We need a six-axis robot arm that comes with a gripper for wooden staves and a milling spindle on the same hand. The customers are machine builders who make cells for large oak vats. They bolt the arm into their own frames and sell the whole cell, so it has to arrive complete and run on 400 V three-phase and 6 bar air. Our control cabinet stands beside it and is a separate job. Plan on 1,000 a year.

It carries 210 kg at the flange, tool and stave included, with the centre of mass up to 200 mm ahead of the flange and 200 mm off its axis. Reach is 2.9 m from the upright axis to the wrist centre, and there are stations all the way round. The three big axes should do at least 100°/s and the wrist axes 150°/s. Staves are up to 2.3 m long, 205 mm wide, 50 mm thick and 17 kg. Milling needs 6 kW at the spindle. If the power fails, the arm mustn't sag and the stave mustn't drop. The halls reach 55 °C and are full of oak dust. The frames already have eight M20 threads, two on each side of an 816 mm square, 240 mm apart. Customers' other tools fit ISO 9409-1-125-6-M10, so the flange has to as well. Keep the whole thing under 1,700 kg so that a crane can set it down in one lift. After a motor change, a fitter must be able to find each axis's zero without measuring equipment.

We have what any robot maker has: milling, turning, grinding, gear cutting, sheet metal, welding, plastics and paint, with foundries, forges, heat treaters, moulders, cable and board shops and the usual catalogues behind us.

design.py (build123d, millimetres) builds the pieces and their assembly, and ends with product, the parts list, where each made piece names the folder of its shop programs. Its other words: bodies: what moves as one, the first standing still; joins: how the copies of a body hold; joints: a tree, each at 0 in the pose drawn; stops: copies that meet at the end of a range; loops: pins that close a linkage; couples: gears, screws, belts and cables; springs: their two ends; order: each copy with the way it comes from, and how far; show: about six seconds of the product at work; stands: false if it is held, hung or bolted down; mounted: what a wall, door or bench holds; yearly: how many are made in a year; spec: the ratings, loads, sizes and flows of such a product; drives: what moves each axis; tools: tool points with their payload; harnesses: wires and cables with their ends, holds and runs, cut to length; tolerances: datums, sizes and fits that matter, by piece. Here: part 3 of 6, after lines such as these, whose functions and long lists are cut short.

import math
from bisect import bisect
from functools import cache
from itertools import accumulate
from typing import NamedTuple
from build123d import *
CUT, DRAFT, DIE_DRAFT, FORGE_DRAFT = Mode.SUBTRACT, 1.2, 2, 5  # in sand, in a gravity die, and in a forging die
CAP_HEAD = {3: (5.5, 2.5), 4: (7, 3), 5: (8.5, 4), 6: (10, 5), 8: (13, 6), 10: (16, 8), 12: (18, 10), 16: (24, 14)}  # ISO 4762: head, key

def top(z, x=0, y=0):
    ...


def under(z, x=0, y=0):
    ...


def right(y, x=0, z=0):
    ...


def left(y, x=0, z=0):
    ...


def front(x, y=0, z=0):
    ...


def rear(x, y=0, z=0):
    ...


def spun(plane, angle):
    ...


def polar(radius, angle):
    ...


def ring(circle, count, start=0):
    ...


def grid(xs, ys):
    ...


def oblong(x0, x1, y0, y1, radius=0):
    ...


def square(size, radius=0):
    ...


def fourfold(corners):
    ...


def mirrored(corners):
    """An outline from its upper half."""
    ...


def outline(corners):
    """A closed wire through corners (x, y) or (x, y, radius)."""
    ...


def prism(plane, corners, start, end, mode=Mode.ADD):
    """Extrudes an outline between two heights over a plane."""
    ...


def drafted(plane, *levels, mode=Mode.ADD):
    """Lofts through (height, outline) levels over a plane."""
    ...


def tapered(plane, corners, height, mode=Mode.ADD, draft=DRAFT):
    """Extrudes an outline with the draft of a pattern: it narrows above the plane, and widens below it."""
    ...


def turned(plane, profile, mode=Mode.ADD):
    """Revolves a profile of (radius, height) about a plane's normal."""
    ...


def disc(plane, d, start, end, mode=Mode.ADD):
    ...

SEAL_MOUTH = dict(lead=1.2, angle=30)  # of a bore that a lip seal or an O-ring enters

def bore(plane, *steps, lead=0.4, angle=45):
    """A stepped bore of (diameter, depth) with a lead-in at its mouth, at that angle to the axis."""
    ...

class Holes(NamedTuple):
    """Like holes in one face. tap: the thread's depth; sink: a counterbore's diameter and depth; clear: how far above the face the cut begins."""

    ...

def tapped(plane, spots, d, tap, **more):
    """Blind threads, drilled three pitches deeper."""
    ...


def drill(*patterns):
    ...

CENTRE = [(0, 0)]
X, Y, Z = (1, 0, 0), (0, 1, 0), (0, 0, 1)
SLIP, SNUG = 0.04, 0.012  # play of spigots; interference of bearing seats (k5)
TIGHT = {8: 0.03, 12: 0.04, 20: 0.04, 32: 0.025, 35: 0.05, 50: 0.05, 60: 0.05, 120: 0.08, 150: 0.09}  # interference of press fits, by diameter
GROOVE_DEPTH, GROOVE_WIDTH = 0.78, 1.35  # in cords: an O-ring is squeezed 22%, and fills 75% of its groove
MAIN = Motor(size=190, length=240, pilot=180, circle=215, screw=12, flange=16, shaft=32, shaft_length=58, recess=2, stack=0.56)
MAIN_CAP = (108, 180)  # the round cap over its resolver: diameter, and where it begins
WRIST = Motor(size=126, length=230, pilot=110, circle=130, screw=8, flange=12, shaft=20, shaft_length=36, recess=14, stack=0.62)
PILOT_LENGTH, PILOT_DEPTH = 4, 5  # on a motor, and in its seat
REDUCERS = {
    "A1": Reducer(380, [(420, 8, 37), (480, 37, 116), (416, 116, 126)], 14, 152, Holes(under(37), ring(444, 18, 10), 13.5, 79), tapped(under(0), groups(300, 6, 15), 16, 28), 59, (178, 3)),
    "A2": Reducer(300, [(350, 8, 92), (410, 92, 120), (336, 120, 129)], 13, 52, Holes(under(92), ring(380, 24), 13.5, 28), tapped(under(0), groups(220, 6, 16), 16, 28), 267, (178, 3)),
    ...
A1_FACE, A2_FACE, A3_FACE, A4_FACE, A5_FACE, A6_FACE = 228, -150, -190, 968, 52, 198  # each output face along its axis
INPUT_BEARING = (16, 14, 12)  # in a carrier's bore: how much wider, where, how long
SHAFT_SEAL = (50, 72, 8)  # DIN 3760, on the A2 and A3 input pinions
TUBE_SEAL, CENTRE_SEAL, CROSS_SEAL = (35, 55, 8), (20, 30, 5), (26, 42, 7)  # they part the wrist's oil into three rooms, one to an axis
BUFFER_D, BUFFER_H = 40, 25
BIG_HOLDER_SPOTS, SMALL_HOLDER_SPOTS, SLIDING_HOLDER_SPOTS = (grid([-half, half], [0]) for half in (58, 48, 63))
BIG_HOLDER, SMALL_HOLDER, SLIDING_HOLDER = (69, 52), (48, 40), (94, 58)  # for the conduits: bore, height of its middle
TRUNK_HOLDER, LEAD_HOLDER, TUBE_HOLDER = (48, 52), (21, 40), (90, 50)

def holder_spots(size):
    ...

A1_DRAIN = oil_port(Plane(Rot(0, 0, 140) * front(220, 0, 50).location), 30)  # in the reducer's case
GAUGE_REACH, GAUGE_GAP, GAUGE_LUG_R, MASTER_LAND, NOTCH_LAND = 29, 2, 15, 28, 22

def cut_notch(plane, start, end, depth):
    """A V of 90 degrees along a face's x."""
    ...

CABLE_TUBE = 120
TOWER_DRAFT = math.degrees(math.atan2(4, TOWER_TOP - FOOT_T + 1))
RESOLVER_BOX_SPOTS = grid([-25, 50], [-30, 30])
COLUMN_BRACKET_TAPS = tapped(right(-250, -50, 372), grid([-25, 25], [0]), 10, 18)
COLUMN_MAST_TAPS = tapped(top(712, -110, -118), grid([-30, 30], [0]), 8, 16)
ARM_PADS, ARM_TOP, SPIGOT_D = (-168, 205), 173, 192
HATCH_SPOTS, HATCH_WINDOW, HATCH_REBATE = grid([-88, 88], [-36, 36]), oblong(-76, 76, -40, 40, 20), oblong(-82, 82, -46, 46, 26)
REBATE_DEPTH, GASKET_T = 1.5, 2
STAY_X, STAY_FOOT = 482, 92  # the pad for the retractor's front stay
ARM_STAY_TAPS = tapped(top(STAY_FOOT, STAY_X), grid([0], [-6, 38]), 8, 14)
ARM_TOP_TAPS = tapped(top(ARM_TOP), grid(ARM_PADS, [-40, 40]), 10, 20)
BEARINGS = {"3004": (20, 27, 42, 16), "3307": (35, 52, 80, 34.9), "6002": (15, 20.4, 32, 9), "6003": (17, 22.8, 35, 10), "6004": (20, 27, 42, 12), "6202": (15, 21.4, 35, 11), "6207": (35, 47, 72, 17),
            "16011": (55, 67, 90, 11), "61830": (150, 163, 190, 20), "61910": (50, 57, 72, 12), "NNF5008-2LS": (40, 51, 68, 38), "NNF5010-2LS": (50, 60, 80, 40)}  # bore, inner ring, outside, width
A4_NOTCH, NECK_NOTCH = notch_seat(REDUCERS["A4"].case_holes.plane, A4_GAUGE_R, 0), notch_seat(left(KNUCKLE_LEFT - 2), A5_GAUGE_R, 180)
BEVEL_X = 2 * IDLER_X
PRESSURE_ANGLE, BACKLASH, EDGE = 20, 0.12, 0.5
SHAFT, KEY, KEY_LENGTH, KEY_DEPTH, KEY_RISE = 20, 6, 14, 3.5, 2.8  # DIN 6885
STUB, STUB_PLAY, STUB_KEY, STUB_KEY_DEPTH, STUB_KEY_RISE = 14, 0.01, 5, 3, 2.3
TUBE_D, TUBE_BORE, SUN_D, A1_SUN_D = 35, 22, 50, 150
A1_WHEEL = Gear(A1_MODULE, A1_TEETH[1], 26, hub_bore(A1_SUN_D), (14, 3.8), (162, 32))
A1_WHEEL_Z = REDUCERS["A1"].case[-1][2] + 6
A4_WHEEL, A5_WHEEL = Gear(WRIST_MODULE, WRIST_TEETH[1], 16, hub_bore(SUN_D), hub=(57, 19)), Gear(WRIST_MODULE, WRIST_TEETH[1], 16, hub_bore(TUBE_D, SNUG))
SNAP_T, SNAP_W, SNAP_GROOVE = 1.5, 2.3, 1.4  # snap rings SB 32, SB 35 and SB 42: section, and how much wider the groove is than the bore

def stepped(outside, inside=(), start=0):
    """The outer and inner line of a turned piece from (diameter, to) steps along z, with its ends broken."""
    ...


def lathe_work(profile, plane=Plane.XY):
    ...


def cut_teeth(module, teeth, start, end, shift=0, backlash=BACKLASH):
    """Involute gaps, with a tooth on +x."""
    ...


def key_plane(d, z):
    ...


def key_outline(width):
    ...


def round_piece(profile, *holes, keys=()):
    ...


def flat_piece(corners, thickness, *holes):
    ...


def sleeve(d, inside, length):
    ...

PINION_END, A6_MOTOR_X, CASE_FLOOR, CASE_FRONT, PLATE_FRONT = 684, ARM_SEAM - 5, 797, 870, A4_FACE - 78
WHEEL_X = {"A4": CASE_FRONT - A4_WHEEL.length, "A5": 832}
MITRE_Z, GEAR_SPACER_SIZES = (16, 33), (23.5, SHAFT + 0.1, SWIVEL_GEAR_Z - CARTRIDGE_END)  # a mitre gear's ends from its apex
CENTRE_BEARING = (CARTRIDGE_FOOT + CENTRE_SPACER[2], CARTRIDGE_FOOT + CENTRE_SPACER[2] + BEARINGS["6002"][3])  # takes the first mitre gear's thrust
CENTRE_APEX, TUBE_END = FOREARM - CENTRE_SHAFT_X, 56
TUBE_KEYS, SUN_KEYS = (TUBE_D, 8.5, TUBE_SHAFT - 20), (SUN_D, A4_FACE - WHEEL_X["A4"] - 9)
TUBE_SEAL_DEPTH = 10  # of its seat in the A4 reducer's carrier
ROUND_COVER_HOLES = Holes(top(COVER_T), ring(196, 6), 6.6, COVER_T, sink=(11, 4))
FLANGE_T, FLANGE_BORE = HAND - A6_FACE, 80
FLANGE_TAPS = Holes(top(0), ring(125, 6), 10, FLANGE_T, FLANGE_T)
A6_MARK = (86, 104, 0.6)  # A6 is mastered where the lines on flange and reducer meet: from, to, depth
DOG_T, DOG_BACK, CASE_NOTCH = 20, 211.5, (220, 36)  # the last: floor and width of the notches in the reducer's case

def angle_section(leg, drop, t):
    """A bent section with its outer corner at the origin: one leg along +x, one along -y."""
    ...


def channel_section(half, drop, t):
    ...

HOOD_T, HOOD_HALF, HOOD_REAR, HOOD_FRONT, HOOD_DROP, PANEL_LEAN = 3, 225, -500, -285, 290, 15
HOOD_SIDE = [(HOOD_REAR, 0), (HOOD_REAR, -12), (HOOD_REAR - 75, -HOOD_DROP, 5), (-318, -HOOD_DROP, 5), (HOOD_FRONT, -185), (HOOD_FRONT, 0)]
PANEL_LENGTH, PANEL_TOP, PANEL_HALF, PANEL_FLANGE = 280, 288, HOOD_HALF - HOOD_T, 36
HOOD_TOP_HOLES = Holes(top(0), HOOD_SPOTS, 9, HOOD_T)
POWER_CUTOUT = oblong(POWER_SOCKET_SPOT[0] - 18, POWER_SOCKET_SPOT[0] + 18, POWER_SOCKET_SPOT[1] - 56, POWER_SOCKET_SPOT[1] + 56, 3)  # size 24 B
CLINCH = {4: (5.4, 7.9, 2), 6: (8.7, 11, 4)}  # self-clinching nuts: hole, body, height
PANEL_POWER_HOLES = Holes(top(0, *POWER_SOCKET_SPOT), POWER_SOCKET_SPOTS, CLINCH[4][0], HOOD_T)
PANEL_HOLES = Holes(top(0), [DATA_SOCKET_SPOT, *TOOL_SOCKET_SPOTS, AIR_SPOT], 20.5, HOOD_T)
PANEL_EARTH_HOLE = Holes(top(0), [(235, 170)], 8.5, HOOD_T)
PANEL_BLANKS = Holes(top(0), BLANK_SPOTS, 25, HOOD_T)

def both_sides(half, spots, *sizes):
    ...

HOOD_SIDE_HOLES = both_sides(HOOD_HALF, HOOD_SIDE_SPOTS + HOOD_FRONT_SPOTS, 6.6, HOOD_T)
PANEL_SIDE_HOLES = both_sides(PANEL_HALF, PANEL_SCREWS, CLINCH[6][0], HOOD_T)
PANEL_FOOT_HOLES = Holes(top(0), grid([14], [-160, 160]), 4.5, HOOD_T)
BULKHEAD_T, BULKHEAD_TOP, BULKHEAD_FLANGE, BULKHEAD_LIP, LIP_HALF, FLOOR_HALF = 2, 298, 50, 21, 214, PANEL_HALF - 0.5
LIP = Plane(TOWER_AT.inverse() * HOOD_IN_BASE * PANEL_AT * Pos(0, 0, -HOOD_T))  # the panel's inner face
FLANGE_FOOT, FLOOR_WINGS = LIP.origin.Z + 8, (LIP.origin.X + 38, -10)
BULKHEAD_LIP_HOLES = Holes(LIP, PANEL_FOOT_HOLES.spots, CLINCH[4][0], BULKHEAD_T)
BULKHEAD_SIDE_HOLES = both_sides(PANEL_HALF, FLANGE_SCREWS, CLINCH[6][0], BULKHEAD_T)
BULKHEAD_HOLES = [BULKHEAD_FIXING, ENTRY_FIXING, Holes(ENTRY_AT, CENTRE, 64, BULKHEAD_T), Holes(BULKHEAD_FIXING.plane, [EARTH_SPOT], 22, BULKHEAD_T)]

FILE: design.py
def make_connector_bulkhead():
    t, (x, _, z) = BULKHEAD_T, LIP.origin
    lip = lambda up, into: tuple(LIP.from_local_coords((up, 0, -into)))[::2]
    heel = t / math.tan(math.radians(90 - PANEL_LEAN + TOWER_DRAFT) / 2)
    with BuildPart() as bulkhead:
        prism(right(0), [(0, BULKHEAD_TOP), (0, z, 2.5 * t), (x, z, 2.5 * t), lip(BULKHEAD_LIP, 0), lip(BULKHEAD_LIP, t), (*lip(heel, t), 1.5 * t), (-t, z + t, 1.5 * t), (-t, BULKHEAD_TOP)],
              -LIP_HALF, LIP_HALF)
        prism(Plane.XY, oblong(*FLOOR_WINGS, -FLOOR_HALF, FLOOR_HALF), z, z + t)
        prism(spun(top(0, -t), 90), channel_section(PANEL_HALF, BULKHEAD_FLANGE, t), FLANGE_FOOT, BULKHEAD_TOP)
        drill(BULKHEAD_LIP_HOLES, *BULKHEAD_HOLES, *BULKHEAD_SIDE_HOLES)
    return bulkhead.part


def make_connector_hood():
    with BuildPart() as hood:
        prism(front(0), channel_section(HOOD_HALF, HOOD_DROP, HOOD_T), HOOD_REAR - 80, HOOD_FRONT)
        prism(right(0), HOOD_SIDE, -HOOD_HALF, HOOD_HALF, Mode.INTERSECT)
        drill(HOOD_TOP_HOLES, *HOOD_SIDE_HOLES)
    return hood.part


def make_connector_panel():
    with BuildPart() as panel:
        prism(front(0), channel_section(PANEL_HALF, PANEL_FLANGE, HOOD_T), 0, PANEL_TOP)
        prism(Plane.XY, POWER_CUTOUT, -HOOD_T, 0, CUT)
        drill(PANEL_POWER_HOLES, PANEL_HOLES, PANEL_EARTH_HOLE, PANEL_BLANKS, PANEL_FOOT_HOLES, *PANEL_SIDE_HOLES)
    return panel.part


class Bracket(NamedTuple):
    """An angle along x: its shelf lies along +y under z = 0, its web hangs down from y = 0."""

    t: float
    span: tuple
    shelf: float
    web: float
    shelf_holes: Holes
    web_holes: Holes


SIDE_SMALL, SIDE_BIG, SIDE_RISER = (-35, 84), (20, 178), 26  # the holders on the side bracket's shelf; the balancer's manifold dips behind the small one
BRACKET_T = 8
SIDE_BRACKET = Bracket(BRACKET_T, (-55, 40), 252, 60, Holes(top(0), [(x, y + s) for (x, y), spots in ((SIDE_SMALL, SMALL_HOLDER_SPOTS), (SIDE_BIG, BIG_HOLDER_SPOTS)) for s, _ in spots], 8, BRACKET_T, BRACKET_T),
                       Holes(left(BRACKET_T, 0, -40), COLUMN_BRACKET_TAPS.spots, 11, BRACKET_T))
MAST_HOLDER, MAST_REACH = right(0, -80, -77), 44
MAST_BRACKET = Bracket(BRACKET_T, (-152, 44), 58, 102, Holes(top(0, 0, MAST_REACH), COLUMN_MAST_TAPS.spots, 9, BRACKET_T), Holes(MAST_HOLDER, BIG_HOLDER_SPOTS, 8, BRACKET_T, BRACKET_T))
MAST_NOTCH = (-46, -30)  # beside the shelf only the web goes on, below this height


def angle_bracket(sizes):
    with BuildPart() as bracket:
        prism(front(0), angle_section(sizes.shelf, sizes.web, sizes.t), *sizes.span)
        drill(sizes.shelf_holes, sizes.web_holes)
    return bracket.part


def make_side_bracket():
    return angle_bracket(SIDE_BRACKET)


def make_mast_bracket():
    with BuildPart() as bracket:
        prism(front(0), angle_section(MAST_BRACKET.shelf, MAST_BRACKET.web, MAST_BRACKET.t), *MAST_BRACKET.span)
        prism(Plane.XY, oblong(MAST_BRACKET.span[0], MAST_NOTCH[0], 0, MAST_BRACKET.shelf), MAST_NOTCH[1], 0, CUT)
        drill(MAST_BRACKET.shelf_holes, MAST_BRACKET.web_holes)
    return bracket.part


BOX, BOX_ROOM, BOX_H, BOX_FLOOR, LID_T = oblong(-100, 100, -70, 70, 8), oblong(-95, 95, -60, 60, 12), 36, 6, 3  # the resolver box
BOX_REBATE = oblong(-97.5, 97.5, -62.5, 62.5, 14.5)
BOARD, BOARD_Z, BOARD_T = oblong(-90, 90, -20, 56, 3), 16, 1.6
BOARD_HOLES = Holes(top(BOARD_T), [*grid([-85, 85], [-2, 51]), (16, 12)], 3.2, BOARD_T)
GLAND_XS = [25 * k for k in range(-3, 4)]
BOX_FIXING = Holes(top(BOX_FLOOR), RESOLVER_BOX_SPOTS, 7, BOX_FLOOR)
BOX_BOARD_TAPS = Holes(top(BOX_FLOOR), BOARD_HOLES.spots, 3, BOX_FLOOR, BOX_FLOOR)
LID_HOLES = Holes(top(LID_T), grid([-92, 92], [-64, 64]), 4.5, LID_T)
BOX_LID_TAPS = tapped(top(BOX_H), LID_HOLES.spots, 4, 10)
BOX_GLAND_TAPS = Holes(right(-70, 0, 20), grid(GLAND_XS, [0]), 16, 11, 11, fine=1.5)
BOX_STOCK = 0.8  # on the glands' wall, which is milled square


def box_casting():
    (x0, y0, radius), _, (x1, y1, _), _ = BOX
    lean = BOX_H * math.tan(math.radians(DIE_DRAFT))
    with BuildPart() as room:
        tapered(top(BOX_H), BOX_ROOM, BOX_H - BOX_FLOOR, draft=DIE_DRAFT)
        fillet(room.faces().sort_by(Axis.Z)[-1].edges(), 3)
    with BuildPart() as box:
        drafted(Plane.XY, (0, oblong(x0 + lean, x1 - lean, y0 - BOX_STOCK, y1 - lean, radius - lean)), (BOX_H, oblong(x0, x1, y0 - BOX_STOCK - lean, y1, radius)))
        add(room.part.mirror(top(BOX_H)), mode=CUT)
    return box.part


def make_resolver_box():
    with BuildPart() as box:
        add(box_casting())
        split(bisect_by=BOX_GLAND_TAPS.plane, keep=Keep.BOTTOM)
        prism(Plane.XY, BOX_REBATE, BOX_H - REBATE_DEPTH, BOX_H, CUT)
        drill(BOX_FIXING, BOX_BOARD_TAPS, BOX_LID_TAPS, BOX_GLAND_TAPS)
    return box.part


def make_resolver_box_lid():
    return flat_piece(BOX, LID_T, LID_HOLES)


# The plugs of A6 pass a window in the hatch's cover; a split frame then closes it, and seals and grips both leads
HATCH_COVER, HATCH_HOLES = oblong(-100, 100, -52, 52, 18), Holes(top(LID_T), HATCH_SPOTS, 6.6, LID_T)
FRAME_AT, FRAME_WINDOW, FRAME_T = top(LID_T, -36), square(36, 4), 17
FRAME_FIXING, FRAME_LEADS = Holes(FRAME_AT, grid([0], [-29, 29]), CLINCH[4][0], LID_T), {"power": (-9, 10), "resolver": (9, 5.4)}  # each lead's place and size


def make_hatch_cover():
    with BuildPart() as cover:
        prism(Plane.XY, HATCH_COVER, 0, LID_T)
        prism(FRAME_AT, FRAME_WINDOW, -LID_T, 0, CUT)
        drill(HATCH_HOLES, FRAME_FIXING)
    return cover.part


DATA_NETS = ["+24V", "GND", "TX+", "TX-", "RX+", "RX-"]  # two poles fewer than a resolver's plug, so that neither fits the other's socket


def resolver_nets(k):
    return [f"EXC{k}", "GND", f"SIN{k}+", f"SIN{k}-", f"COS{k}+", f"COS{k}-", f"TEMP{k}", "GND"]


def make_resolver_board():
    return flat_piece(BOARD, BOARD_T, BOARD_HOLES)


# The retractor holds the tool conduit's spare loop on the forearm's pads. A spring round the outgoing leg bears on a collar
# in the conduit's ribs, and draws it back with 65 to 290 N.
TRAY_T, RETRACTOR_REAR, RETRACTOR_FRONT, RETRACTOR_Y, RETRACTOR_H, RETRACTOR_WALL, HOSE_OUT, HOSE_IN = 5, -300, 450, 116, 104, 3, 4, 241
TRAY_HOLDERS = {"tool elbow": (BIG_HOLDER, spun(under(0, 470, -105), -28)), "arm elbow": (SMALL_HOLDER, spun(under(0, 340, -105), -28)),
                "arm rear": (LEAD_HOLDER, spun(under(0, -60, 150), 90)), "loop": (BIG_HOLDER, spun(top(TRAY_T, 10, HOSE_IN), 90)),
                "spring tube": (TUBE_HOLDER, spun(top(TRAY_T, 50, HOSE_OUT), 90))}
HOSE_AT, SPRING_TUBE_BORE, SPRING_TUBE_X, GUIDE_SPIGOT = front(0, HOSE_OUT, TRAY_T + TUBE_HOLDER[1]), 86, (35, RETRACTOR_FRONT - 0.5), 20
COLLAR_X, COLLAR_SCREW_X, RETRACTOR_TRAVEL, TUBE_SLOT = (50, 90), 78, 230, 9  # the collar's two screws run in slots of the tube, whose ends stop it
SPRING_X = (COLLAR_X[1], RETRACTOR_FRONT + TRAY_T - GUIDE_SPIGOT)
SPRING = dict(wire=5, outer=84, active_coils=13, free_length=410, fitted_length=SPRING_X[1] - SPRING_X[0])
# The wrist's dress pack wears first, so it is plugged in at this bracket
INTERFACE_Y, INTERFACE_T = 224, 3
INTERFACE_AT = Pos(228, INTERFACE_Y, TRAY_T) * Rot(180, 0, 90)
INTERFACE = Bracket(INTERFACE_T, (-56, 56), 36, 72, Holes(under(-INTERFACE_T, 0, 23), grid([-18, 18], [0]), 6.6, INTERFACE_T),
                    Holes(left(INTERFACE_T, 0, -BIG_HOLDER[1]), grid([0, 36, -36], [0]), PANEL_HOLES.d, INTERFACE_T))
TRAY_INTERFACE_HOLES = Holes(top(TRAY_T), [tuple((INTERFACE_AT * at).position)[:2] for at in INTERFACE.shelf_holes.places()], CLINCH[6][0], TRAY_T)


def retractor_outline(grow, end, radius=30):
    half = [(end, 172 + grow), (-156 - grow * 0.4, 208 + grow, radius), (RETRACTOR_REAR - grow, 96 + grow * 0.5, radius)]
    return [(x, y + RETRACTOR_Y, *r) for x, y, *r in mirrored(half)]


TRAY_WALL = (RETRACTOR_Y - 170, RETRACTOR_Y + 170)
TRAY = [(RETRACTOR_FRONT - 14, TRAY_WALL[1]), *retractor_outline(22, RETRACTOR_FRONT - 14)[:-1], (235, -90, 10), (280, -150, 10), (425, -150, 10), (540, -90, 10), (540, -62, 10),
        (RETRACTOR_FRONT - 14, -62, 3), (RETRACTOR_FRONT - 14, TRAY_WALL[0])]
TRAY_FIXING = Holes(top(TRAY_T), [(x, y) for x, y in ARM_TOP_TAPS.spots], 11, TRAY_T)
TRAY_CLAMP_HOLES = Holes(top(TRAY_T), [tuple(seat.from_local_coords(spot))[:2] for size, seat in TRAY_HOLDERS.values() for spot in holder_spots(size)], 9, TRAY_T)
COVER_SPOTS = [(x, RETRACTOR_Y + way * y) for x, y in ((410, 186), (-312, 60)) for way in (1, -1)]
PILLAR_SPOTS, PILLAR_H = grid([-152], [RETRACTOR_Y - 189, RETRACTOR_Y + 189]), RETRACTOR_H - RETRACTOR_WALL  # they carry the roof where it is widest
TRAY_COVER_HOLES, RETRACTOR_HOLES = Holes(top(TRAY_T), COVER_SPOTS + PILLAR_SPOTS, CLINCH[6][0], TRAY_T), Holes(top(RETRACTOR_WALL), COVER_SPOTS, 7, RETRACTOR_WALL)
ROOF_HOLES = Holes(top(RETRACTOR_H), PILLAR_SPOTS, 7, RETRACTOR_WALL)
COVER_DRAFT, BEAD_X, BEAD_HALF, BEAD_H = 3, (-22, 350), 8, 2
GLIDE_HOLE = Holes(Plane(Pos(RETRACTOR_REAR, RETRACTOR_Y, 0) * Rot(0, COVER_DRAFT, 0) * rear(0, 0, 28).location), CENTRE, 7, RETRACTOR_WALL)
GLIDE_T = 12
GLIDE_TAP = Holes(under(0), CENTRE, 6, 10, 10)
COVER_FLANGE = [*retractor_outline(22, RETRACTOR_FRONT - 14)[:-1], (354, -82.5), (370, -73, 12), (390, -73, 12), (402, -80), (RETRACTOR_FRONT - 14, -78)]  # notched for a clamp's nut
TRAY_SLOT = oblong(232, 425, 66, INTERFACE_Y + 25, 40)
# A stay carries the tray's front on the forearm, between the hose guide and the elbow clamps
STAY_T, STAY_SPAN, STAY_DROP, STAY_ENDS, STAY_WEB = 4, (-28, 62), ARM_TOP - STAY_FOOT, (408, STAY_X + 16), RETRACTOR_FRONT
STAY_HOLES, TRAY_STAY_HOLES = Holes(top(STAY_T - STAY_DROP, STAY_X), ARM_STAY_TAPS.spots, 9, STAY_T), Holes(top(TRAY_T, 422, sum(STAY_SPAN) / 2), grid([0], [-32, 8, 32]), 7, TRAY_T)
STAY_FIXING = Holes(TRAY_STAY_HOLES.plane.offset(-TRAY_T), TRAY_STAY_HOLES.spots, CLINCH[6][0], STAY_T)
GUIDE_AT = HOSE_AT.offset(RETRACTOR_FRONT + TRAY_T)
GUIDE_HOLE, GUIDE_FIXING = Holes(GUIDE_AT, CENTRE, SPRING_TUBE_BORE, TRAY_T), Holes(Plane(GUIDE_AT.offset(-TRAY_T).location * Rot(180, 0, 0)), grid([-46, 46], [-24, 24]), 5.5, TRAY_T)


def make_retractor_tray():
    with BuildPart() as tray:
        prism(Plane.XY, TRAY, 0, TRAY_T)
        prism(spun(right(0, RETRACTOR_FRONT + TRAY_T), 180), angle_section(25, RETRACTOR_H + TRAY_T, TRAY_T), -TRAY_WALL[1], -TRAY_WALL[0])
        prism(Plane.XY, TRAY_SLOT, 0, TRAY_T, CUT)
        drill(TRAY_FIXING, TRAY_CLAMP_HOLES, TRAY_COVER_HOLES, TRAY_INTERFACE_HOLES, TRAY_STAY_HOLES, GUIDE_HOLE, GUIDE_FIXING)
    return tray.part


def make_tray_stay():
    t, (x0, x1), x = STAY_T, STAY_ENDS, STAY_WEB
    section = [(x0, 0), (x, 0, 2.5 * t), (x, t - STAY_DROP, 1.5 * t), (x1, t - STAY_DROP), (x1, -STAY_DROP), (x - t, -STAY_DROP, 2.5 * t), (x - t, -t, 1.5 * t), (x0, -t)]
    with BuildPart() as stay:
        prism(right(0), section, -STAY_SPAN[1], -STAY_SPAN[0])
        drill(STAY_HOLES, STAY_FIXING)
    return stay.part


def make_interface_bracket():
    return angle_bracket(INTERFACE)


def collar_sides(d):
    return [Plane(Rot(0, 0, turn) * key_plane(d, COLLAR_SCREW_X).location) for turn in (0, 180)]


def make_spring_tube():
    with BuildPart() as tube:
        turned(Plane.XY, oblong(SPRING_TUBE_BORE / 2, TUBE_HOLDER[0] / 2, *SPRING_TUBE_X))
        for side in collar_sides(TUBE_HOLDER[0]):
            prism(side, oblong(-TUBE_SLOT / 2, RETRACTOR_TRAVEL + TUBE_SLOT / 2, -TUBE_SLOT / 2, TUBE_SLOT / 2, TUBE_SLOT / 2), -4, 1, CUT)
    return tube.part


def make_retractor_spring():
    return sleeve(SPRING["outer"], SPRING["outer"] - 2 * SPRING["wire"], SPRING["fitted_length"])


@cache
def retractor_shell(inset):
    with BuildPart() as shell:
        extrude(Face(outline(retractor_outline(-inset, RETRACTOR_FRONT + 40, 18 - inset))), RETRACTOR_H - inset, dir=(0, 0, 1), taper=COVER_DRAFT)
        fillet(shell.edges().group_by(Axis.Z)[-1], 9 - inset)
    return shell.part


def retractor_form(inset):
    with BuildPart() as form:
        for x in BEAD_X:
            rows = ((-BEAD_HALF, -0.2), (-2, BEAD_H), (2, BEAD_H), (BEAD_HALF, -0.2))
            loft([retractor_shell(inset - rise).split(rear(x + run)).faces().sort_by(Axis.X)[-1] for run, rise in rows], ruled=True)
        add(retractor_shell(inset))
    return form.part

def make_retractor_cover():
    with BuildPart() as cover:
        add(retractor_form(0))
        prism(Plane.XY, COVER_FLANGE, 0, RETRACTOR_WALL)
        add(retractor_form(RETRACTOR_WALL), mode=CUT)
        split(bisect_by=rear(RETRACTOR_FRONT - 14))
        drill(RETRACTOR_HOLES, ROOF_HOLES, GLIDE_HOLE)
    return cover.part


# ---------------------------------------------------------------- tool: x out of the flange, z toward the jaws' tips

TOOL_PLATE, TOOL_T, GRIPPER_Y = oblong(-225, 225, -200, 150, 12), 25, 170
JAW_X, STAVE_T, JAW_STROKE, BEAM_W, BEAM_Z, CYLINDER_Z, CYLINDER_FRONT = 600, 50, 115, 50, (-135, -45), 100, 313
SPINDLE_X, SPINDLE_W, SPINDLE_Z, SADDLE_T = 155, 130, (-245, 145), 65
COWL, COWL_TOP = oblong(-62, 62, -90, 90, 61), 196  # over the spindle's fan
BEAM_SPOTS, CYLINDER_SPOTS, SADDLE_SPOTS, SPINDLE_SPOTS = grid([0], [-117, -63]), grid([-36, 36], [-36, 36]), grid([-40, 40], [-160, 115]), grid([-80, 80], [-165, -20, 120])
VALVE_AT, TOOL_PILOT = under(0, -182, -20), (FLANGE_BORE, 6)
TOOL_FLANGE_HOLES = Holes(top(TOOL_T), FLANGE_TAPS.spots, 11, TOOL_T, sink=(18, 10.5))
TOOL_PIN = Holes(under(0), [(0, -62.5)], 10, 11, ream=True)
TOOL_BEAM_HOLES = Holes(under(0), [(y, -z) for y in (-GRIPPER_Y, GRIPPER_Y) for _, z in BEAM_SPOTS], 13.5, TOOL_T, sink=(20, 13))
TOOL_CYLINDER_HOLES = Holes(under(0), [(y + u, -CYLINDER_Z - v) for y in (-GRIPPER_Y, GRIPPER_Y) for u, v in CYLINDER_SPOTS], 11, TOOL_T, sink=(18, 10.5))
TOOL_SADDLE_TAPS, TOOL_VALVE_TAPS = Holes(top(TOOL_T), SADDLE_SPOTS, 10, TOOL_T, TOOL_T), tapped(VALVE_AT, grid([-32, 32], [-8, 158]), 6, 12)
# The dress pack ends in a clamp on an angle behind the plate's lower left corner.
PACK_Y, PACK_Z, PACK_BACK, PACK_TURN = 160, -205, 90, 10
PACK_SHELF = Pos(PACK_Y, PACK_Z + BIG_HOLDER[1], 0)
PACK_BRACKET = Bracket(BRACKET_T, (-70, 70), 64, PACK_BACK + 16 + round(polar(BIG_HOLDER_SPOTS[1][0], abs(PACK_TURN))[1]), Holes(under(-BRACKET_T, 0, 42), grid([-42, 42], [-10, 10]), 9, BRACKET_T),
                       Holes(spun(right(0, 0, -PACK_BACK), PACK_TURN), BIG_HOLDER_SPOTS, 8, BRACKET_T, BRACKET_T))
TOOL_PACK_TAPS = tapped(Plane(PACK_SHELF * PACK_BRACKET.shelf_holes.plane.offset(-BRACKET_T).location), PACK_BRACKET.shelf_holes.spots, 8, 14)
# Two like plates guard the spindle's cowl; the hoses to the left cylinder cross between them.
GUARD_T, GUARD_Z, GUARD_POST = 8, TOOL_PLATE[2][1], (12, 6.4, 45)
GUARD = mirrored([(SPINDLE_X + 86, 115, 85), (95, 115, 50), (45, 143, 15), (0, 143, 6)])
GUARD_WINDOWS = [oblong(SPINDLE_X - 66, SPINDLE_X + 66, -95, 95, 65), oblong(30, 70, -90, 90, 19)]
GUARD_HOLES = [Holes(top(GUARD_T), grid([x], [-y, y]), 6.6, GUARD_T) for x, y in ((TOOL_T / 2, 95), (SPINDLE_X + 62, 73))]
TOOL_GUARD_TAPS = tapped(left(GUARD_Z), [(y, -x) for x, y in GUARD_HOLES[0].spots], 6, 16)
SADDLE = oblong(-95, 95, -185, 140, 10)
SADDLE_WINDOW = oblong(-55, 55, -130, 85, 20)
SADDLE_HOLES, SADDLE_TAPS = Holes(top(SADDLE_T), SADDLE_SPOTS, 11, SADDLE_T, sink=(18, 45)), tapped(top(SADDLE_T), SPINDLE_SPOTS, 8, 18)
BEAM_END, BEAM_END_TAPS = 705, tapped(rear(TOOL_T), [(y, -z) for y, z in BEAM_SPOTS], 12, 28)
RAIL_X, RAIL_SPOTS = (310, 590), grid([330 + 60 * k for k in range(5)], [0])  # profile rail 25
BEAM_RAIL_TAPS = tapped(under(BEAM_Z[0]), RAIL_SPOTS, 6, 14)
GUSSET_SPOTS = grid([70, 170, 270], [-90])
BEAM_GUSSET_TAPS = [tapped(holes.plane, holes.spots, 8, 14) for holes in both_sides(BEAM_W / 2, GUSSET_SPOTS, 8, 14)]
GUSSET, GUSSET_T, GUSSET_WINDOW = [(TOOL_T, -198), (300, -198, 6), (300, 40, 6), (TOOL_T, 40)], 10, oblong(55, 190, -40, 20, 10)
GUSSET_HOLES = Holes(top(GUSSET_T), GUSSET_SPOTS, 9, GUSSET_T)
# The fixed jaw stands on the beam between two plates; four screws and two dowels in each bear half of the grip's 600 N m.
FIXED_JAW, JAW_PLATE_T = oblong(JAW_X, JAW_X + 30, BEAM_Z[1], 195), 8
JAW_PLATE = [(JAW_X + 1, BEAM_Z[0], 2), (BEAM_END, BEAM_Z[0], 2), (BEAM_END, 5), (648, 195, 5), (JAW_X + 1, 195, 2)]
JAW_FOOT_SPOTS, JAW_BAR_SPOTS, JAW_DOWEL_SPOTS = grid([616, 688], [-122, -58]), grid([616], [-20, 80, 180]), grid([616, 688], [-90])
BEAM_JAW_TAPS, FIXED_JAW_TAPS = ([tapped(h.plane, h.spots, 8, 19) for h in both_sides(BEAM_W / 2, spots, 8, 19)] for spots in (JAW_FOOT_SPOTS, JAW_BAR_SPOTS))
BEAM_DOWELS = Holes(right(-BEAM_W / 2), JAW_DOWEL_SPOTS, 8, BEAM_W, ream=True)
JAW_PLATE_HOLES = [Holes(top(JAW_PLATE_T), JAW_FOOT_SPOTS + JAW_BAR_SPOTS, 9, JAW_PLATE_T), Holes(top(JAW_PLATE_T), JAW_DOWEL_SPOTS, 8, JAW_PLATE_T, ream=True)]
# The right jaw carries a heel with the tip by which the robot is taught its places, and a sensor that sees the stave.
HEEL, HEEL_W = [(BEAM_END, BEAM_Z[0]), (BEAM_END + 38, BEAM_Z[0], 6), (BEAM_END + 38, -62, 6), (BEAM_END, -8)], BEAM_W + 2 * JAW_PLATE_T
HEEL_HOLES = Holes(front(HEEL[1][0], 0, -76), grid([-13, 13], [0]), 9, HEEL[1][0] - BEAM_END, sink=(15, 9))
BEAM_HEEL_TAPS, TIP_SEAT = tapped(HEEL_HOLES.plane.offset(-HEEL_HOLES.depth), HEEL_HOLES.spots, 8, 18), Holes(front(HEEL[1][0], 0, -112), CENTRE, 12, 20, ream=True)
TIP_SHANK = TIP_SEAT.d + TIGHT[TIP_SEAT.d]
TIP_PROFILE = [[(TIP_SHANK / 2 - EDGE, -16), (TIP_SHANK / 2, EDGE - 16), (TIP_SHANK / 2, 0), (12, 0), (12, 14), (1, 46)], [(0, -16), (0, 46)]]
SENSOR_X, SENSOR_Z, SENSOR_PLATE_T = 656, 166, 4
SENSOR_PLATE = [(604, 66, 6), (630, 66, 6), (SENSOR_X + 7, SENSOR_Z - 22, 6), (SENSOR_X + 7, 192, 6), (604, 192, 6)]
SENSOR_PLATE_HOLES = Holes(top(SENSOR_PLATE_T), JAW_BAR_SPOTS[1:], 9, SENSOR_PLATE_T)
SENSOR_TAPS = Holes(top(SENSOR_PLATE_T), grid([SENSOR_X], [SENSOR_Z - 12.7, SENSOR_Z + 12.7]), 3, SENSOR_PLATE_T, SENSOR_PLATE_T)
CHEEK_T, CHEEK_GAP, CARRIAGE_X, CARRIAGE_Z, PUSHER_X = 12, 66, 487, BEAM_Z[0] - 36, (480, JAW_X - STAVE_T)
JAW_CHEEK = [(438, -191, 4), (536, -191, 4), (536, 185, 4), (490, 185, 6), (438, 20, 30)]
BRIDGE_SPOTS, PUSHER_SPOTS = grid([452, 522], [-181]), grid([512], [50, 160])
JAW_CHEEK_HOLES = Holes(top(CHEEK_T), BRIDGE_SPOTS + PUSHER_SPOTS, 9, CHEEK_T)
BRIDGE, PUSHER = oblong(438, 536, CARRIAGE_Z - 20, CARRIAGE_Z), oblong(*PUSHER_X, 10, 185, 3)
BRIDGE_HOLES = Holes(under(CARRIAGE_Z - 20, CARRIAGE_X), grid([-17.5, 17.5], [-17.5, 17.5]), 6.6, 20, sink=(11, 7))
BRIDGE_TAPS, PUSHER_TAPS = ([tapped(h.plane, h.spots, 8, 16) for h in both_sides(CHEEK_GAP / 2, spots, 8, 16)] for spots in (BRIDGE_SPOTS, PUSHER_SPOTS))
PUSHER_ROD_TAP = tapped(rear(PUSHER_X[0], 0, CYLINDER_Z), CENTRE, 20, 34, fine=1.5)
# Under each cylinder a gas spring keeps the jaw shut once the air is gone. The studs of its ball joints get thread lock
GAS_SPRING_Z, GAS_STUD, GAS_JOINT, GAS_TUBE_END = 30, 12, 35, 310
TOOL_SPRING_TAPS = tapped(top(TOOL_T), grid([-GRIPPER_Y, GRIPPER_Y], [GAS_SPRING_Z]), 8, 14)
PUSHER_SPRING_TAP = tapped(rear(PUSHER_X[0], 0, GAS_SPRING_Z), CENTRE, 8, 14)
STAVE_Y, STAVE_Z, STAVE_W, STAVE_BOW = (-1085, 1230), 22, 205, 38


def make_tool_plate():
    with BuildPart() as plate:
        prism(Plane.XY, TOOL_PLATE, 0, TOOL_T)
        chamfer(plate.edges().filter_by(Plane.XY), EDGE)
        bore(under(0), TOOL_PILOT)
        drill(TOOL_FLANGE_HOLES, TOOL_PIN, TOOL_BEAM_HOLES, TOOL_CYLINDER_HOLES, TOOL_SADDLE_TAPS, TOOL_VALVE_TAPS, TOOL_PACK_TAPS, TOOL_GUARD_TAPS, TOOL_SPRING_TAPS)
    return plate.part


def make_pack_bracket():
    return angle_bracket(PACK_BRACKET)


def make_guard_plate():
    with BuildPart() as guard:
        prism(Plane.XY, GUARD, 0, GUARD_T)
        for window in GUARD_WINDOWS:
            prism(Plane.XY, window, 0, GUARD_T, CUT)
        drill(*GUARD_HOLES)
    return guard.part


CENTRING_PROFILE = stepped([(FLANGE_BORE - SLIP, 13.5)], [(64, 13.5)])


def make_centring_ring():
    return round_piece(CENTRING_PROFILE)


def make_spindle_saddle():
    with BuildPart() as saddle:
        prism(Plane.XY, SADDLE, 0, SADDLE_T)
        prism(Plane.XY, SADDLE_WINDOW, 0, SADDLE_T, CUT)
        drill(SADDLE_HOLES, SADDLE_TAPS)
    return saddle.part


def side_piece(corners, width, *holes):
    with BuildPart() as piece:
        prism(right(0), corners, -width / 2, width / 2)
        drill(*holes)
    return piece.part


def make_gripper_beam():
    return side_piece(oblong(TOOL_T, BEAM_END, *BEAM_Z), BEAM_W, BEAM_END_TAPS, BEAM_HEEL_TAPS, BEAM_RAIL_TAPS, BEAM_DOWELS, *BEAM_GUSSET_TAPS, *BEAM_JAW_TAPS)


def make_gusset():
    with BuildPart() as gusset:
        prism(Plane.XY, GUSSET, 0, GUSSET_T)
        prism(Plane.XY, GUSSET_WINDOW, 0, GUSSET_T, CUT)
        drill(GUSSET_HOLES)
    return gusset.part


def make_fixed_jaw():
    return side_piece(FIXED_JAW, BEAM_W, *FIXED_JAW_TAPS)


def make_jaw_plate():
    return flat_piece(JAW_PLATE, JAW_PLATE_T, *JAW_PLATE_HOLES)


def make_jaw_heel():
    return side_piece(HEEL, HEEL_W, HEEL_HOLES, TIP_SEAT)


def make_teach_tip():
    return round_piece(TIP_PROFILE)


def make_sensor_plate():
    return flat_piece(SENSOR_PLATE, SENSOR_PLATE_T, SENSOR_PLATE_HOLES, SENSOR_TAPS)


def make_jaw_cheek():
    return flat_piece(JAW_CHEEK, CHEEK_T, JAW_CHEEK_HOLES)


def make_jaw_bridge():
    return side_piece(BRIDGE, CHEEK_GAP, BRIDGE_HOLES, *BRIDGE_TAPS)


def make_moving_jaw():
    return side_piece(PUSHER, CHEEK_GAP, PUSHER_ROD_TAP, PUSHER_SPRING_TAP, *PUSHER_TAPS)


def stave_outline():
    (y0, y1), middle = STAVE_Y, sum(STAVE_Y) / 2
    with BuildSketch() as stave:
        with BuildLine():
            for z in (STAVE_Z, STAVE_Z + STAVE_W):
                ThreePointArc((y0, z), (middle, z + STAVE_BOW), (y1, z))
            for y in STAVE_Y:
                Line((y, STAVE_Z), (y, STAVE_Z + STAVE_W))
        make_face()
    return stave.face()


def make_stave():
    with BuildPart() as stave:
        extrude(stave_outline(), STAVE_T, dir=(0, 0, 1))
    return stave.part


# ---------------------------------------------------------------- bought parts


def hexagon(flats):
    return [polar(flats / math.sqrt(3), 60 * k) for k in range(6)]


def make_cap_screw(d, length):
    head, key = CAP_HEAD[d]
    with BuildPart() as screw:
        turned(Plane.XY, [(0, -length), (d / 2, -length), (d / 2, 0), (head / 2, 0), (head / 2, 0.9 * d), (head / 2 - 0.1 * d, d), (0, d)])
        prism(Plane.XY, hexagon(key), 0.45 * d, d, CUT)
    return screw.part


def make_hex_bolt():
    with BuildPart() as bolt:
        disc(Plane.XY, 24, -65, 0)
        prism(Plane.XY, hexagon(36), 0, 15)
    return bolt.part


def make_set_screw():
    with BuildPart() as screw:
        disc(Plane.XY, 5, -6, 0)
        prism(Plane.XY, hexagon(2.5), -2, 0, CUT)
    return screw.part


def make_nut(d, flats, height, collar=0):
    """With collar, a nylon-insert nut of that height in all."""
    edge = flats / 16
    with BuildPart() as nut:
        prism(Plane.XY, hexagon(flats), 0, height)
        turned(Plane.XY, [(d / 2, 0), (flats / 2, 0), (0.58 * flats, edge), (0.58 * flats, height - edge), (flats / 2, height), (d / 2, height)], Mode.INTERSECT)
        if collar:
            turned(Plane.XY, [(d / 2, height), (0.47 * flats, height), (0.47 * flats, collar, edge), (d / 2, collar)])
    return nut.part


def make_clinch_nut(d):
    shank, head, height = CLINCH[d]
    with BuildPart() as nut:
        turned(Plane.XY, [(d / 2, -0.9), (shank / 2, -0.9), (shank / 2, 0), (head / 2, 0), (head / 2, height), (d / 2, height)])
    return nut.part


EARTH_COLLAR, EARTH_POST, LUG_T = 6, 20, 1.2


def make_earth_stud(length):
    with BuildPart() as stud:
        disc(Plane.XY, 8, -length, EARTH_POST)
        prism(Plane.XY, hexagon(17), 0, EARTH_COLLAR)
    return stud.part


def make_circlip(clip):
    inner, across = clip.groove / 2, (clip.gap + clip.wide) / 2
    with BuildPart() as circlip:
        with BuildSketch() as flat:
            with Locations((0, 0.2 * clip.back)):
                Circle(inner + 0.8 * clip.back)
            with Locations(*grid([-across, across], [-0.6 * inner])):
                Rectangle(clip.wide, inner + clip.lug, align=(Align.CENTER, Align.MAX))
            Circle(inner + clip.lug, mode=Mode.INTERSECT)
            Circle(inner, mode=CUT)
            Rectangle(clip.gap, inner + 2 * clip.lug, align=(Align.CENTER, Align.MAX), mode=CUT)
            fillet(flat.vertices(), 0.15 * clip.back)
            with Locations(*grid([-across, across], [-math.sqrt((inner + clip.lug - clip.hole) ** 2 - across ** 2)])):
                Circle(clip.hole / 2, mode=CUT)
        extrude(amount=clip.t)
    return circlip.part


def make_bearing_ring(size, part):
    d, middle, outer, width = BEARINGS[size]
    face, r = (d / 2, middle / 2) if part == "inner" else (outer / 2, middle / 2 + 0.05)
    with BuildPart() as race:
        turned(Plane.XY, [(face, 0), (r, 0), (r, 0.3 * width), (r + 0.12 * width, 0.5 * width), (r, 0.7 * width), (r, width), (face, width)])
    return race.part


def make_snap_ring(d):
    with BuildPart() as snap:
        turned(Plane.XY, oblong((d + SNAP_GROOVE) / 2 - SNAP_W, (d + SNAP_GROOVE) / 2, 0, SNAP_T))
        prism(Plane.XY, oblong(0, d, -3, 3), 0, SNAP_T, CUT)
    return snap.part


def make_wave_washer(outer, inner, t, high):
    wave = lambda d: Edge.make_spline([(*polar(d / 2, a), (high - t) / 2 * (1 + math.cos(math.radians(3 * a)))) for a in range(0, 360, 10)], periodic=True)
    with BuildPart() as washer:
        extrude(Face.make_surface_from_curves(wave(inner), wave(outer)), t, dir=Z)
    return washer.part


def make_o_ring(d, cord):
    with BuildPart() as o_ring:
        Torus(d / 2, cord / 2)
    return o_ring.part


def make_burst_plug():
    with BuildPart() as plug:
        turned(Plane.XY, [(0, -12), (8, -12), (8, 0), (11, 0), (11, 3), (0, 3)])
        prism(Plane.XY, hexagon(22), 3, 14)
        for start, end in ((-12, 2), (2.5, 14)):
            disc(Plane.XY, 8, start, end, CUT)
    return plug.part


def make_test_coupling():
    """With its cap on."""
    with BuildPart() as coupling:
        turned(Plane.XY, [(0, -10), (6, -10), (6, 0), (8.5, 0), (8.5, 2), (7, 2), (7, 14), (10, 14), (10, 36, 2), (0, 36)])
        prism(Plane.XY, hexagon(17), 2, 10)
    return coupling.part


BONDED_SEALS = {12: (12.7, 18, 1.5), 22: (22.7, 30, 2)}


def bonded_web(inside, outside, t):
    """Where the rubber lip meets the steel ring."""
    return inside + 0.36 * (outside - inside)


def make_bonded_lip(inside, outside, t):
    r, web = inside / 2, bonded_web(inside, outside, t) / 2
    with BuildPart() as lip:
        turned(Plane.XY, [(r, 0.3 * t), ((r + web) / 2, -0.3), (web, 0), (web, t), ((r + web) / 2, t + 0.3), (r, 0.7 * t)])
    return lip.part


def make_breather():
    with BuildPart() as breather:
        turned(Plane.XY, [(0, -4.5), (4, -4.5), (4, 0), (5.5, 0), (5.5, 12, 3), (0, 12)])
        prism(Plane.XY, hexagon(13), 0, 4)
        disc(Plane.XY, 5, -5, 12, CUT)
    return breather.part


def make_gasket(outside, inside):
    with BuildPart() as gasket:
        prism(Plane.XY, outside, 0, GASKET_T)
        prism(Plane.XY, inside, 0, GASKET_T, CUT)
    return gasket.part


FRAME_HOLES = Holes(top(FRAME_T), FRAME_FIXING.spots, 4.5, FRAME_T, sink=(8, 4))


def make_entry_frame():
    return flat_piece(oblong(-26, 26, -37, 37, 6), FRAME_T, FRAME_HOLES, *[Holes(top(FRAME_T, 0, y), CENTRE, d, FRAME_T) for y, d in FRAME_LEADS.values()])


def make_dowel(d, length):
    return round_piece(stepped([(d, length)]))


def make_locating_pin(d, length, seat, diamond):
    """Pressed in up to seat; a diamond pin's head bears only across x."""
    with BuildPart() as pin:
        lathe_work(stepped([(d + TIGHT[d], seat), (d - SLIP / 2, length)]))
        for turn in (0, 180) if diamond else ():
            prism(spun(Plane.XY, turn), mirrored([(d, d / 2), (0.14 * d, d / 2), (0.42 * d, 0)]), seat, length, CUT)
    return pin.part


def make_key(width):
    return flat_piece(key_outline(width), width)


def make_shaft_seal(d, outer, width):
    r, h = d / 2, (outer - d) / 2
    with BuildPart() as seal:
        turned(Plane.XY, [(r + a * h, b * width) for a, b in ((1, 0), (1, 1), (0.75, 1), (0.72, 0.3), (0.3, 0.3), (0.3, 0.9), (0, 0.8), (0, 0.6), (0.18, 0))])
    return seal.part


SCREW_PLUG_TAPER_D = 16  # thread's major diameter, midway along
SCREW_PLUG_TAPER_PITCH = 1.5  # thread pitch
SCREW_PLUG_TAPER_L = 10  # length
SCREW_PLUG_TAPER_S = 8  # hexagon socket across flats
SCREW_PLUG_TAPER_SOCKET = 5  # socket depth


def make_screw_plug_taper_plug():
    with BuildPart() as plug:
        with Locations((0, 0, -SCREW_PLUG_TAPER_L / 2)):  # the thread tapers 1:16
            Cone(SCREW_PLUG_TAPER_D / 2 - SCREW_PLUG_TAPER_L / 64, SCREW_PLUG_TAPER_D / 2 + SCREW_PLUG_TAPER_L / 64, SCREW_PLUG_TAPER_L)
        chamfer(plug.edges().group_by(Axis.Z)[0] + plug.edges().group_by(Axis.Z)[-1], 0.6 * SCREW_PLUG_TAPER_PITCH)
        with BuildSketch():
            RegularPolygon(SCREW_PLUG_TAPER_S / 2, 6, major_radius=False)
        extrude(amount=-SCREW_PLUG_TAPER_SOCKET, mode=Mode.SUBTRACT)
    return plug.part


def make_buffer():
    with BuildPart() as buffer:
        turned(Plane.XY, [(0, -12), (4, -12), (4, 0), (BUFFER_D / 2, 0), (BUFFER_D / 2, 4), (BUFFER_D / 2 - 4, BUFFER_H, 6), (0, BUFFER_H)])
    return buffer.part


def make_gauge_cartridge():
    with BuildPart() as cartridge:
        turned(Plane.XY, [(0, -GAUGE_REACH), (1.5, 2 - GAUGE_REACH), (1.5, -9), (4, -9), (4, 0), (11, 0), (11, 24, 2), (0, 24)])
        prism(Plane.XY, hexagon(23), 0, 7)
    return cartridge.part


def motor_section(motor, inset):
    half, notch = motor.size / 2 - inset, motor.circle / math.sqrt(8) - 0.75 * motor.screw - 2
    return fourfold([(half, notch), (notch, notch, 6), (notch, half)])


def motor_sockets(motor):
    """The seats of the power and the resolver socket, on the +x side of the rear housing."""
    return [Pos(motor.size / 2 - motor.recess, y, motor.length - back) * Rot(0, 90, 0) for y, back in (((-24, 31), (24, 82)) if motor is MAIN else ((-18, 46), (18, 46)))]


def make_motor_housing(motor):
    """The flange's face lies on z = 0, and the shaft points down."""
    half, back = motor.size / 2, MAIN_CAP[1] if motor is MAIN else motor.length - 16
    with BuildPart() as housing:
        prism(Plane.XY, square(motor.size, 0.1 * motor.size), 0, motor.flange)
        disc(Plane.XY, motor.pilot - SLIP, -PILOT_LENGTH, 0)
        prism(Plane.XY, motor_section(motor, 3), motor.flange, back)
        for start, end in ((motor.flange, 30), (32, 0.57 * back), (0.57 * back + 2, back - 42), (back - 40, back)):
            prism(Plane.XY, motor_section(motor, 1), start, end)
        if motor is MAIN:
            turned(Plane.XY, [(0, back), (MAIN_CAP[0] / 2, back), (MAIN_CAP[0] / 2 - 2, motor.length, 16), (0, motor.length)])
            prism(Plane.XY, oblong(20, half, -48, 2, 6), back, motor.length - 6)  # carries the power socket
            disc(Plane.XY, MAIN_CAP[0] - 20, back - 5, motor.length - 12, CUT)
        else:
            prism(Plane.XY, fourfold([(0.66 * half, 0.4 * half, 4), (0.4 * half, 0.66 * half, 4)]), back, motor.length)
        for spot in grid([-0.78 * half, 0.68 * half], [-0.48 * half, 0.48 * half]) if motor is WRIST else grid([-50, 50], [-78, 78]):  # the heads of its tie screws
            disc(top(back, *spot), 0.15 * half, 0, 0.1 * half)
            prism(top(back, *spot), hexagon(0.075 * half), 0.05 * half, 0.1 * half, CUT)
        prism(Plane.XY, oblong(half - motor.recess, half, -half, half), back - 48, motor.length, CUT)
        disc(Plane.XY, 0.76 * motor.size, 22, back - 4, CUT)
        disc(Plane.XY, motor.shaft + 0.1, -PILOT_DEPTH, 22, CUT)
        drill(Holes(top(motor.flange), ring(motor.circle, 4, 45), motor.screw * 1.125, motor.flange))
    return housing.part


def motor_ring(motor, inside, start, end, outside=0):
    with BuildPart() as part:
        turned(Plane.XY, oblong(inside / 2, outside / 2 or 0.38 * motor.size, start * motor.length, end * motor.length))
    return part.part


def make_motor_stator(motor):
    return motor_ring(motor, 0.48 * motor.size + 1.6, 0.1, motor.stack)


def make_motor_brake(motor):
    return motor_ring(motor, motor.shaft + 0.1, motor.stack + 0.02, motor.stack + 0.14)


def make_motor_resolver(motor):
    return motor_ring(motor, motor.shaft + 1, 0.84, 0.9, (MAIN_CAP[0] - 20) * (motor is MAIN))


SHAFT_END_TAP = tapped(under(-MAIN.shaft_length), CENTRE, 12, 28)  # DIN 332-D


def make_motor_rotor(motor):
    key, rise = (10, 3) if motor is MAIN else (KEY, 2.5)
    with BuildPart() as rotor:
        disc(Plane.XY, motor.shaft, -motor.shaft_length, 0.9 * motor.length)
        disc(Plane.XY, 0.48 * motor.size, 0.12 * motor.length, (motor.stack - 0.02) * motor.length)
        prism(Plane.XY, oblong(0, motor.shaft / 2 + rise, -key / 2, key / 2), 3 - motor.shaft_length, -11)
        if motor is MAIN:
            drill(SHAFT_END_TAP)
    return rotor.part


SOCKET_MOUTHS = {23: (30, 0, 19), 40: (40, 0, 28)}


def make_motor_socket(size, neck):
    """An M23 or M40 elbow that swivels on its seat."""
    (reach, _, height), r = SOCKET_MOUTHS[size], size / 2 + 2.5
    with BuildPart() as socket:
        turned(Plane.XY, [(0, -neck), (r, -neck), (r, height + r, 8), (0, height + r)])
        disc(front(0, 0, height), size, 0, reach)
    return socket.part


def bearing_stations(reducer):
    """Where the output seal and the two main bearings begin, and the bearings' width."""
    width = 1.2 * reducer.bearing
    last = reducer.case[-1] if reducer.case[-1][0] > reducer.carrier + 2 * reducer.bearing + 9 else reducer.case[-2]
    return reducer.case[0][1], reducer.case[0][1] + 8, last[2] - width - 2, width


def o_rings(axis):
    """Mean diameter and height of the carrier's O-ring and of the case's: in its pilot, or on A5 under the cover."""
    (d, cord), (pilot, root, back) = REDUCERS[axis].o_ring, REDUCERS[axis].case[-1]
    sunk = (GROOVE_DEPTH - 0.5) * cord
    return (d, sunk), (174, back - sunk) if axis == "A5" else (pilot - 2 * sunk, min((root + back) / 2, root + 6))


def cut_groove(d, z, cord, out):
    """Round an O-ring at (d, z); out: the way, in radius and height, that the groove opens."""
    turned(Plane.XY, [(d / 2 + cord * (u * out[0] + v * out[1]), z + cord * (u * out[1] + v * out[0])) for u, v, _ in oblong(-0.5, 0.3, -GROOVE_WIDTH / 2, GROOVE_WIDTH / 2)], CUT)


def make_reducer_case(axis):
    reducer = REDUCERS[axis]
    seal, first, second, width = bearing_stations(reducer)
    with BuildPart() as case:
        for d, start, end in reducer.case:
            disc(Plane.XY, d - SLIP, start, end)
        disc(Plane.XY, reducer.carrier + 2, 0, reducer.case[-1][2], CUT)
        for start, end in ((seal, first + width), (second, second + width)):
            disc(Plane.XY, reducer.carrier + 2 * reducer.bearing, start, end, CUT)
        drill(reducer.case_holes)
        cut_groove(*o_rings(axis)[1], reducer.o_ring[1], (0, 1) if axis == "A5" else (1, 0))
        if axis == "A1":  # a notch between each two screws
            with PolarLocations(0, 18):
                add(Solid.extrude(front(CASE_NOTCH[0]) * Face(outline(oblong(-CASE_NOTCH[1] / 2, CASE_NOTCH[1] / 2, 25, 74, 6))), (30, 0, 0)), mode=CUT)
            drill(A1_DRAIN)
        if axis == "A4":
            drill(A4_NOTCH)
        if axis == "A5":
            drill(ROUND_COVER_TAPS)
        if axis == "A6":
            cut_notch(reducer.case_holes.plane, *A6_MARK)
    return case.part


ROUND_COVER_TAPS = tapped(top(64), ROUND_COVER_HOLES.spots, 6, 12)


def make_reducer_carrier(axis):
    reducer = REDUCERS[axis]
    with BuildPart() as carrier:
        lathe_work(stepped([(reducer.carrier - SLIP, reducer.case[-1][2])], [(reducer.bore, reducer.case[-1][2])]))
        disc(top(INPUT_BEARING[1]), reducer.bore + INPUT_BEARING[0] + 0.1, -0.05, INPUT_BEARING[2] + 0.05, CUT)
        drill(reducer.carrier_holes)
        cut_groove(*o_rings(axis)[0], reducer.o_ring[1], (0, -1))
        if axis == "A4":
            bore(under(0), (TUBE_SEAL[1], TUBE_SEAL_DEPTH), **SEAL_MOUTH)
    return carrier.part


def make_a1_sun_shaft():
    (key, rise), end = A1_WHEEL.key, A1_WHEEL_Z + A1_WHEEL.length + BEARINGS["61830"][3]
    with BuildPart() as sun:
        lathe_work(stepped([(A1_SUN_D, A1_WHEEL_Z - 4), (A1_SUN_D + 10, A1_WHEEL_Z), (A1_SUN_D, end)], [(CABLE_TUBE + 6, end)], 10))
        prism(top(A1_WHEEL_Z), oblong(A1_SUN_D / 2 - 2, A1_SUN_D / 2 + rise - 0.3, -key / 2, key / 2), 1, A1_WHEEL.width - 1)
    return sun.part


def make_a4_sun_shaft():
    shoulder, end = A4_FACE - CASE_FRONT - BEARINGS["61910"][3], A4_FACE - WHEEL_X["A4"]
    return round_piece(stepped([(SUN_D, shoulder - 3), (SUN_D + 6, shoulder), (SUN_D, end)], [(TUBE_D + 2, end)], TUBE_SEAL_DEPTH + 2), keys=[SUN_KEYS])


DRAW_BOLT_HOLE = Holes(SHAFT_END_TAP.plane.offset(82), CENTRE, 13.5, 82)


def make_input_pinion(seat):
    """Its socket takes the main motor, whose flange lies at seat. The long one has a waist where the wrist's shafts cross it."""
    floor, waist = seat - MAIN.shaft_length, [(SHAFT_SEAL[0], 135), (36, seat - 70)] if seat > 250 else []
    outside, inside = stepped([(36, 34), *waist, (SHAFT_SEAL[0], seat - 8)], [(19, floor - DRAW_BOLT_HOLE.depth), (DRAW_BOLT_HOLE.d, floor), (MAIN.shaft + SLIP, seat - 8)], 8)
    outside[3] = (SHAFT_SEAL[0] / 2, 54)  # a cone of 19 degrees opens the seal's lip
    with BuildPart() as pinion:
        lathe_work([outside, inside])
        cut_teeth(2, 16, 8, 28)
        prism(Plane.XY, oblong(0, 19.3, -5, 5), seat - MAIN.shaft_length, seat, CUT)
    return pinion.part


def make_mitre_gear():
    with BuildPart() as gear:
        turned(Plane.XY, [(STUB / 2, 16), (15.8, 16), (23.8, 24), (21, 27), (16, 27), (16, 33), (STUB / 2, 33)])
        prism(Plane.XY, oblong(0, STUB / 2 + STUB_KEY_RISE, -STUB_KEY / 2, STUB_KEY / 2), *MITRE_Z, CUT)  # 4.2 under the teeth's roots at their small end
    return gear.part


def make_a5_bevel_pinion():
    with BuildPart() as gear:
        turned(Plane.XY, [(16, 34), (22.4, 34), (29.8, 45), (23, 50), (23, 137), (A5_WHEEL.bore / 2, 137), (A5_WHEEL.bore / 2, TUBE_END),
                          (CENTRE_SEAL[1] / 2, TUBE_END), (CENTRE_SEAL[1] / 2, CENTRE_BEARING[1]), (16, CENTRE_BEARING[1])])
        disc(under(CENTRE_BEARING[0]), 32 + SNAP_GROOVE, 0, SNAP_T + 0.1, CUT)
        prism(Plane.XY, oblong(0, TUBE_D / 2 + KEY_RISE, -KEY / 2, KEY / 2), 60, 137, CUT)
    return gear.part


def make_a5_bevel_wheel():
    with BuildPart() as gear:
        turned(Plane.XY, [(0, 27), (31, 27), (34, 22.9), (45, 30.2), (41, 36), (15, 36), (15, A5_FACE + 60), (0, A5_FACE + 60)])
    return gear.part


def make_a6_bevel_wheel():
    with BuildPart() as gear:
        turned(Plane.XY, [(0, 16), (15.8, 16), (23.8, 24), (21, 27), (10, 27), (10, A6_FACE - BEVEL_X - 4), (0, A6_FACE - BEVEL_X - 4)])
    return gear.part
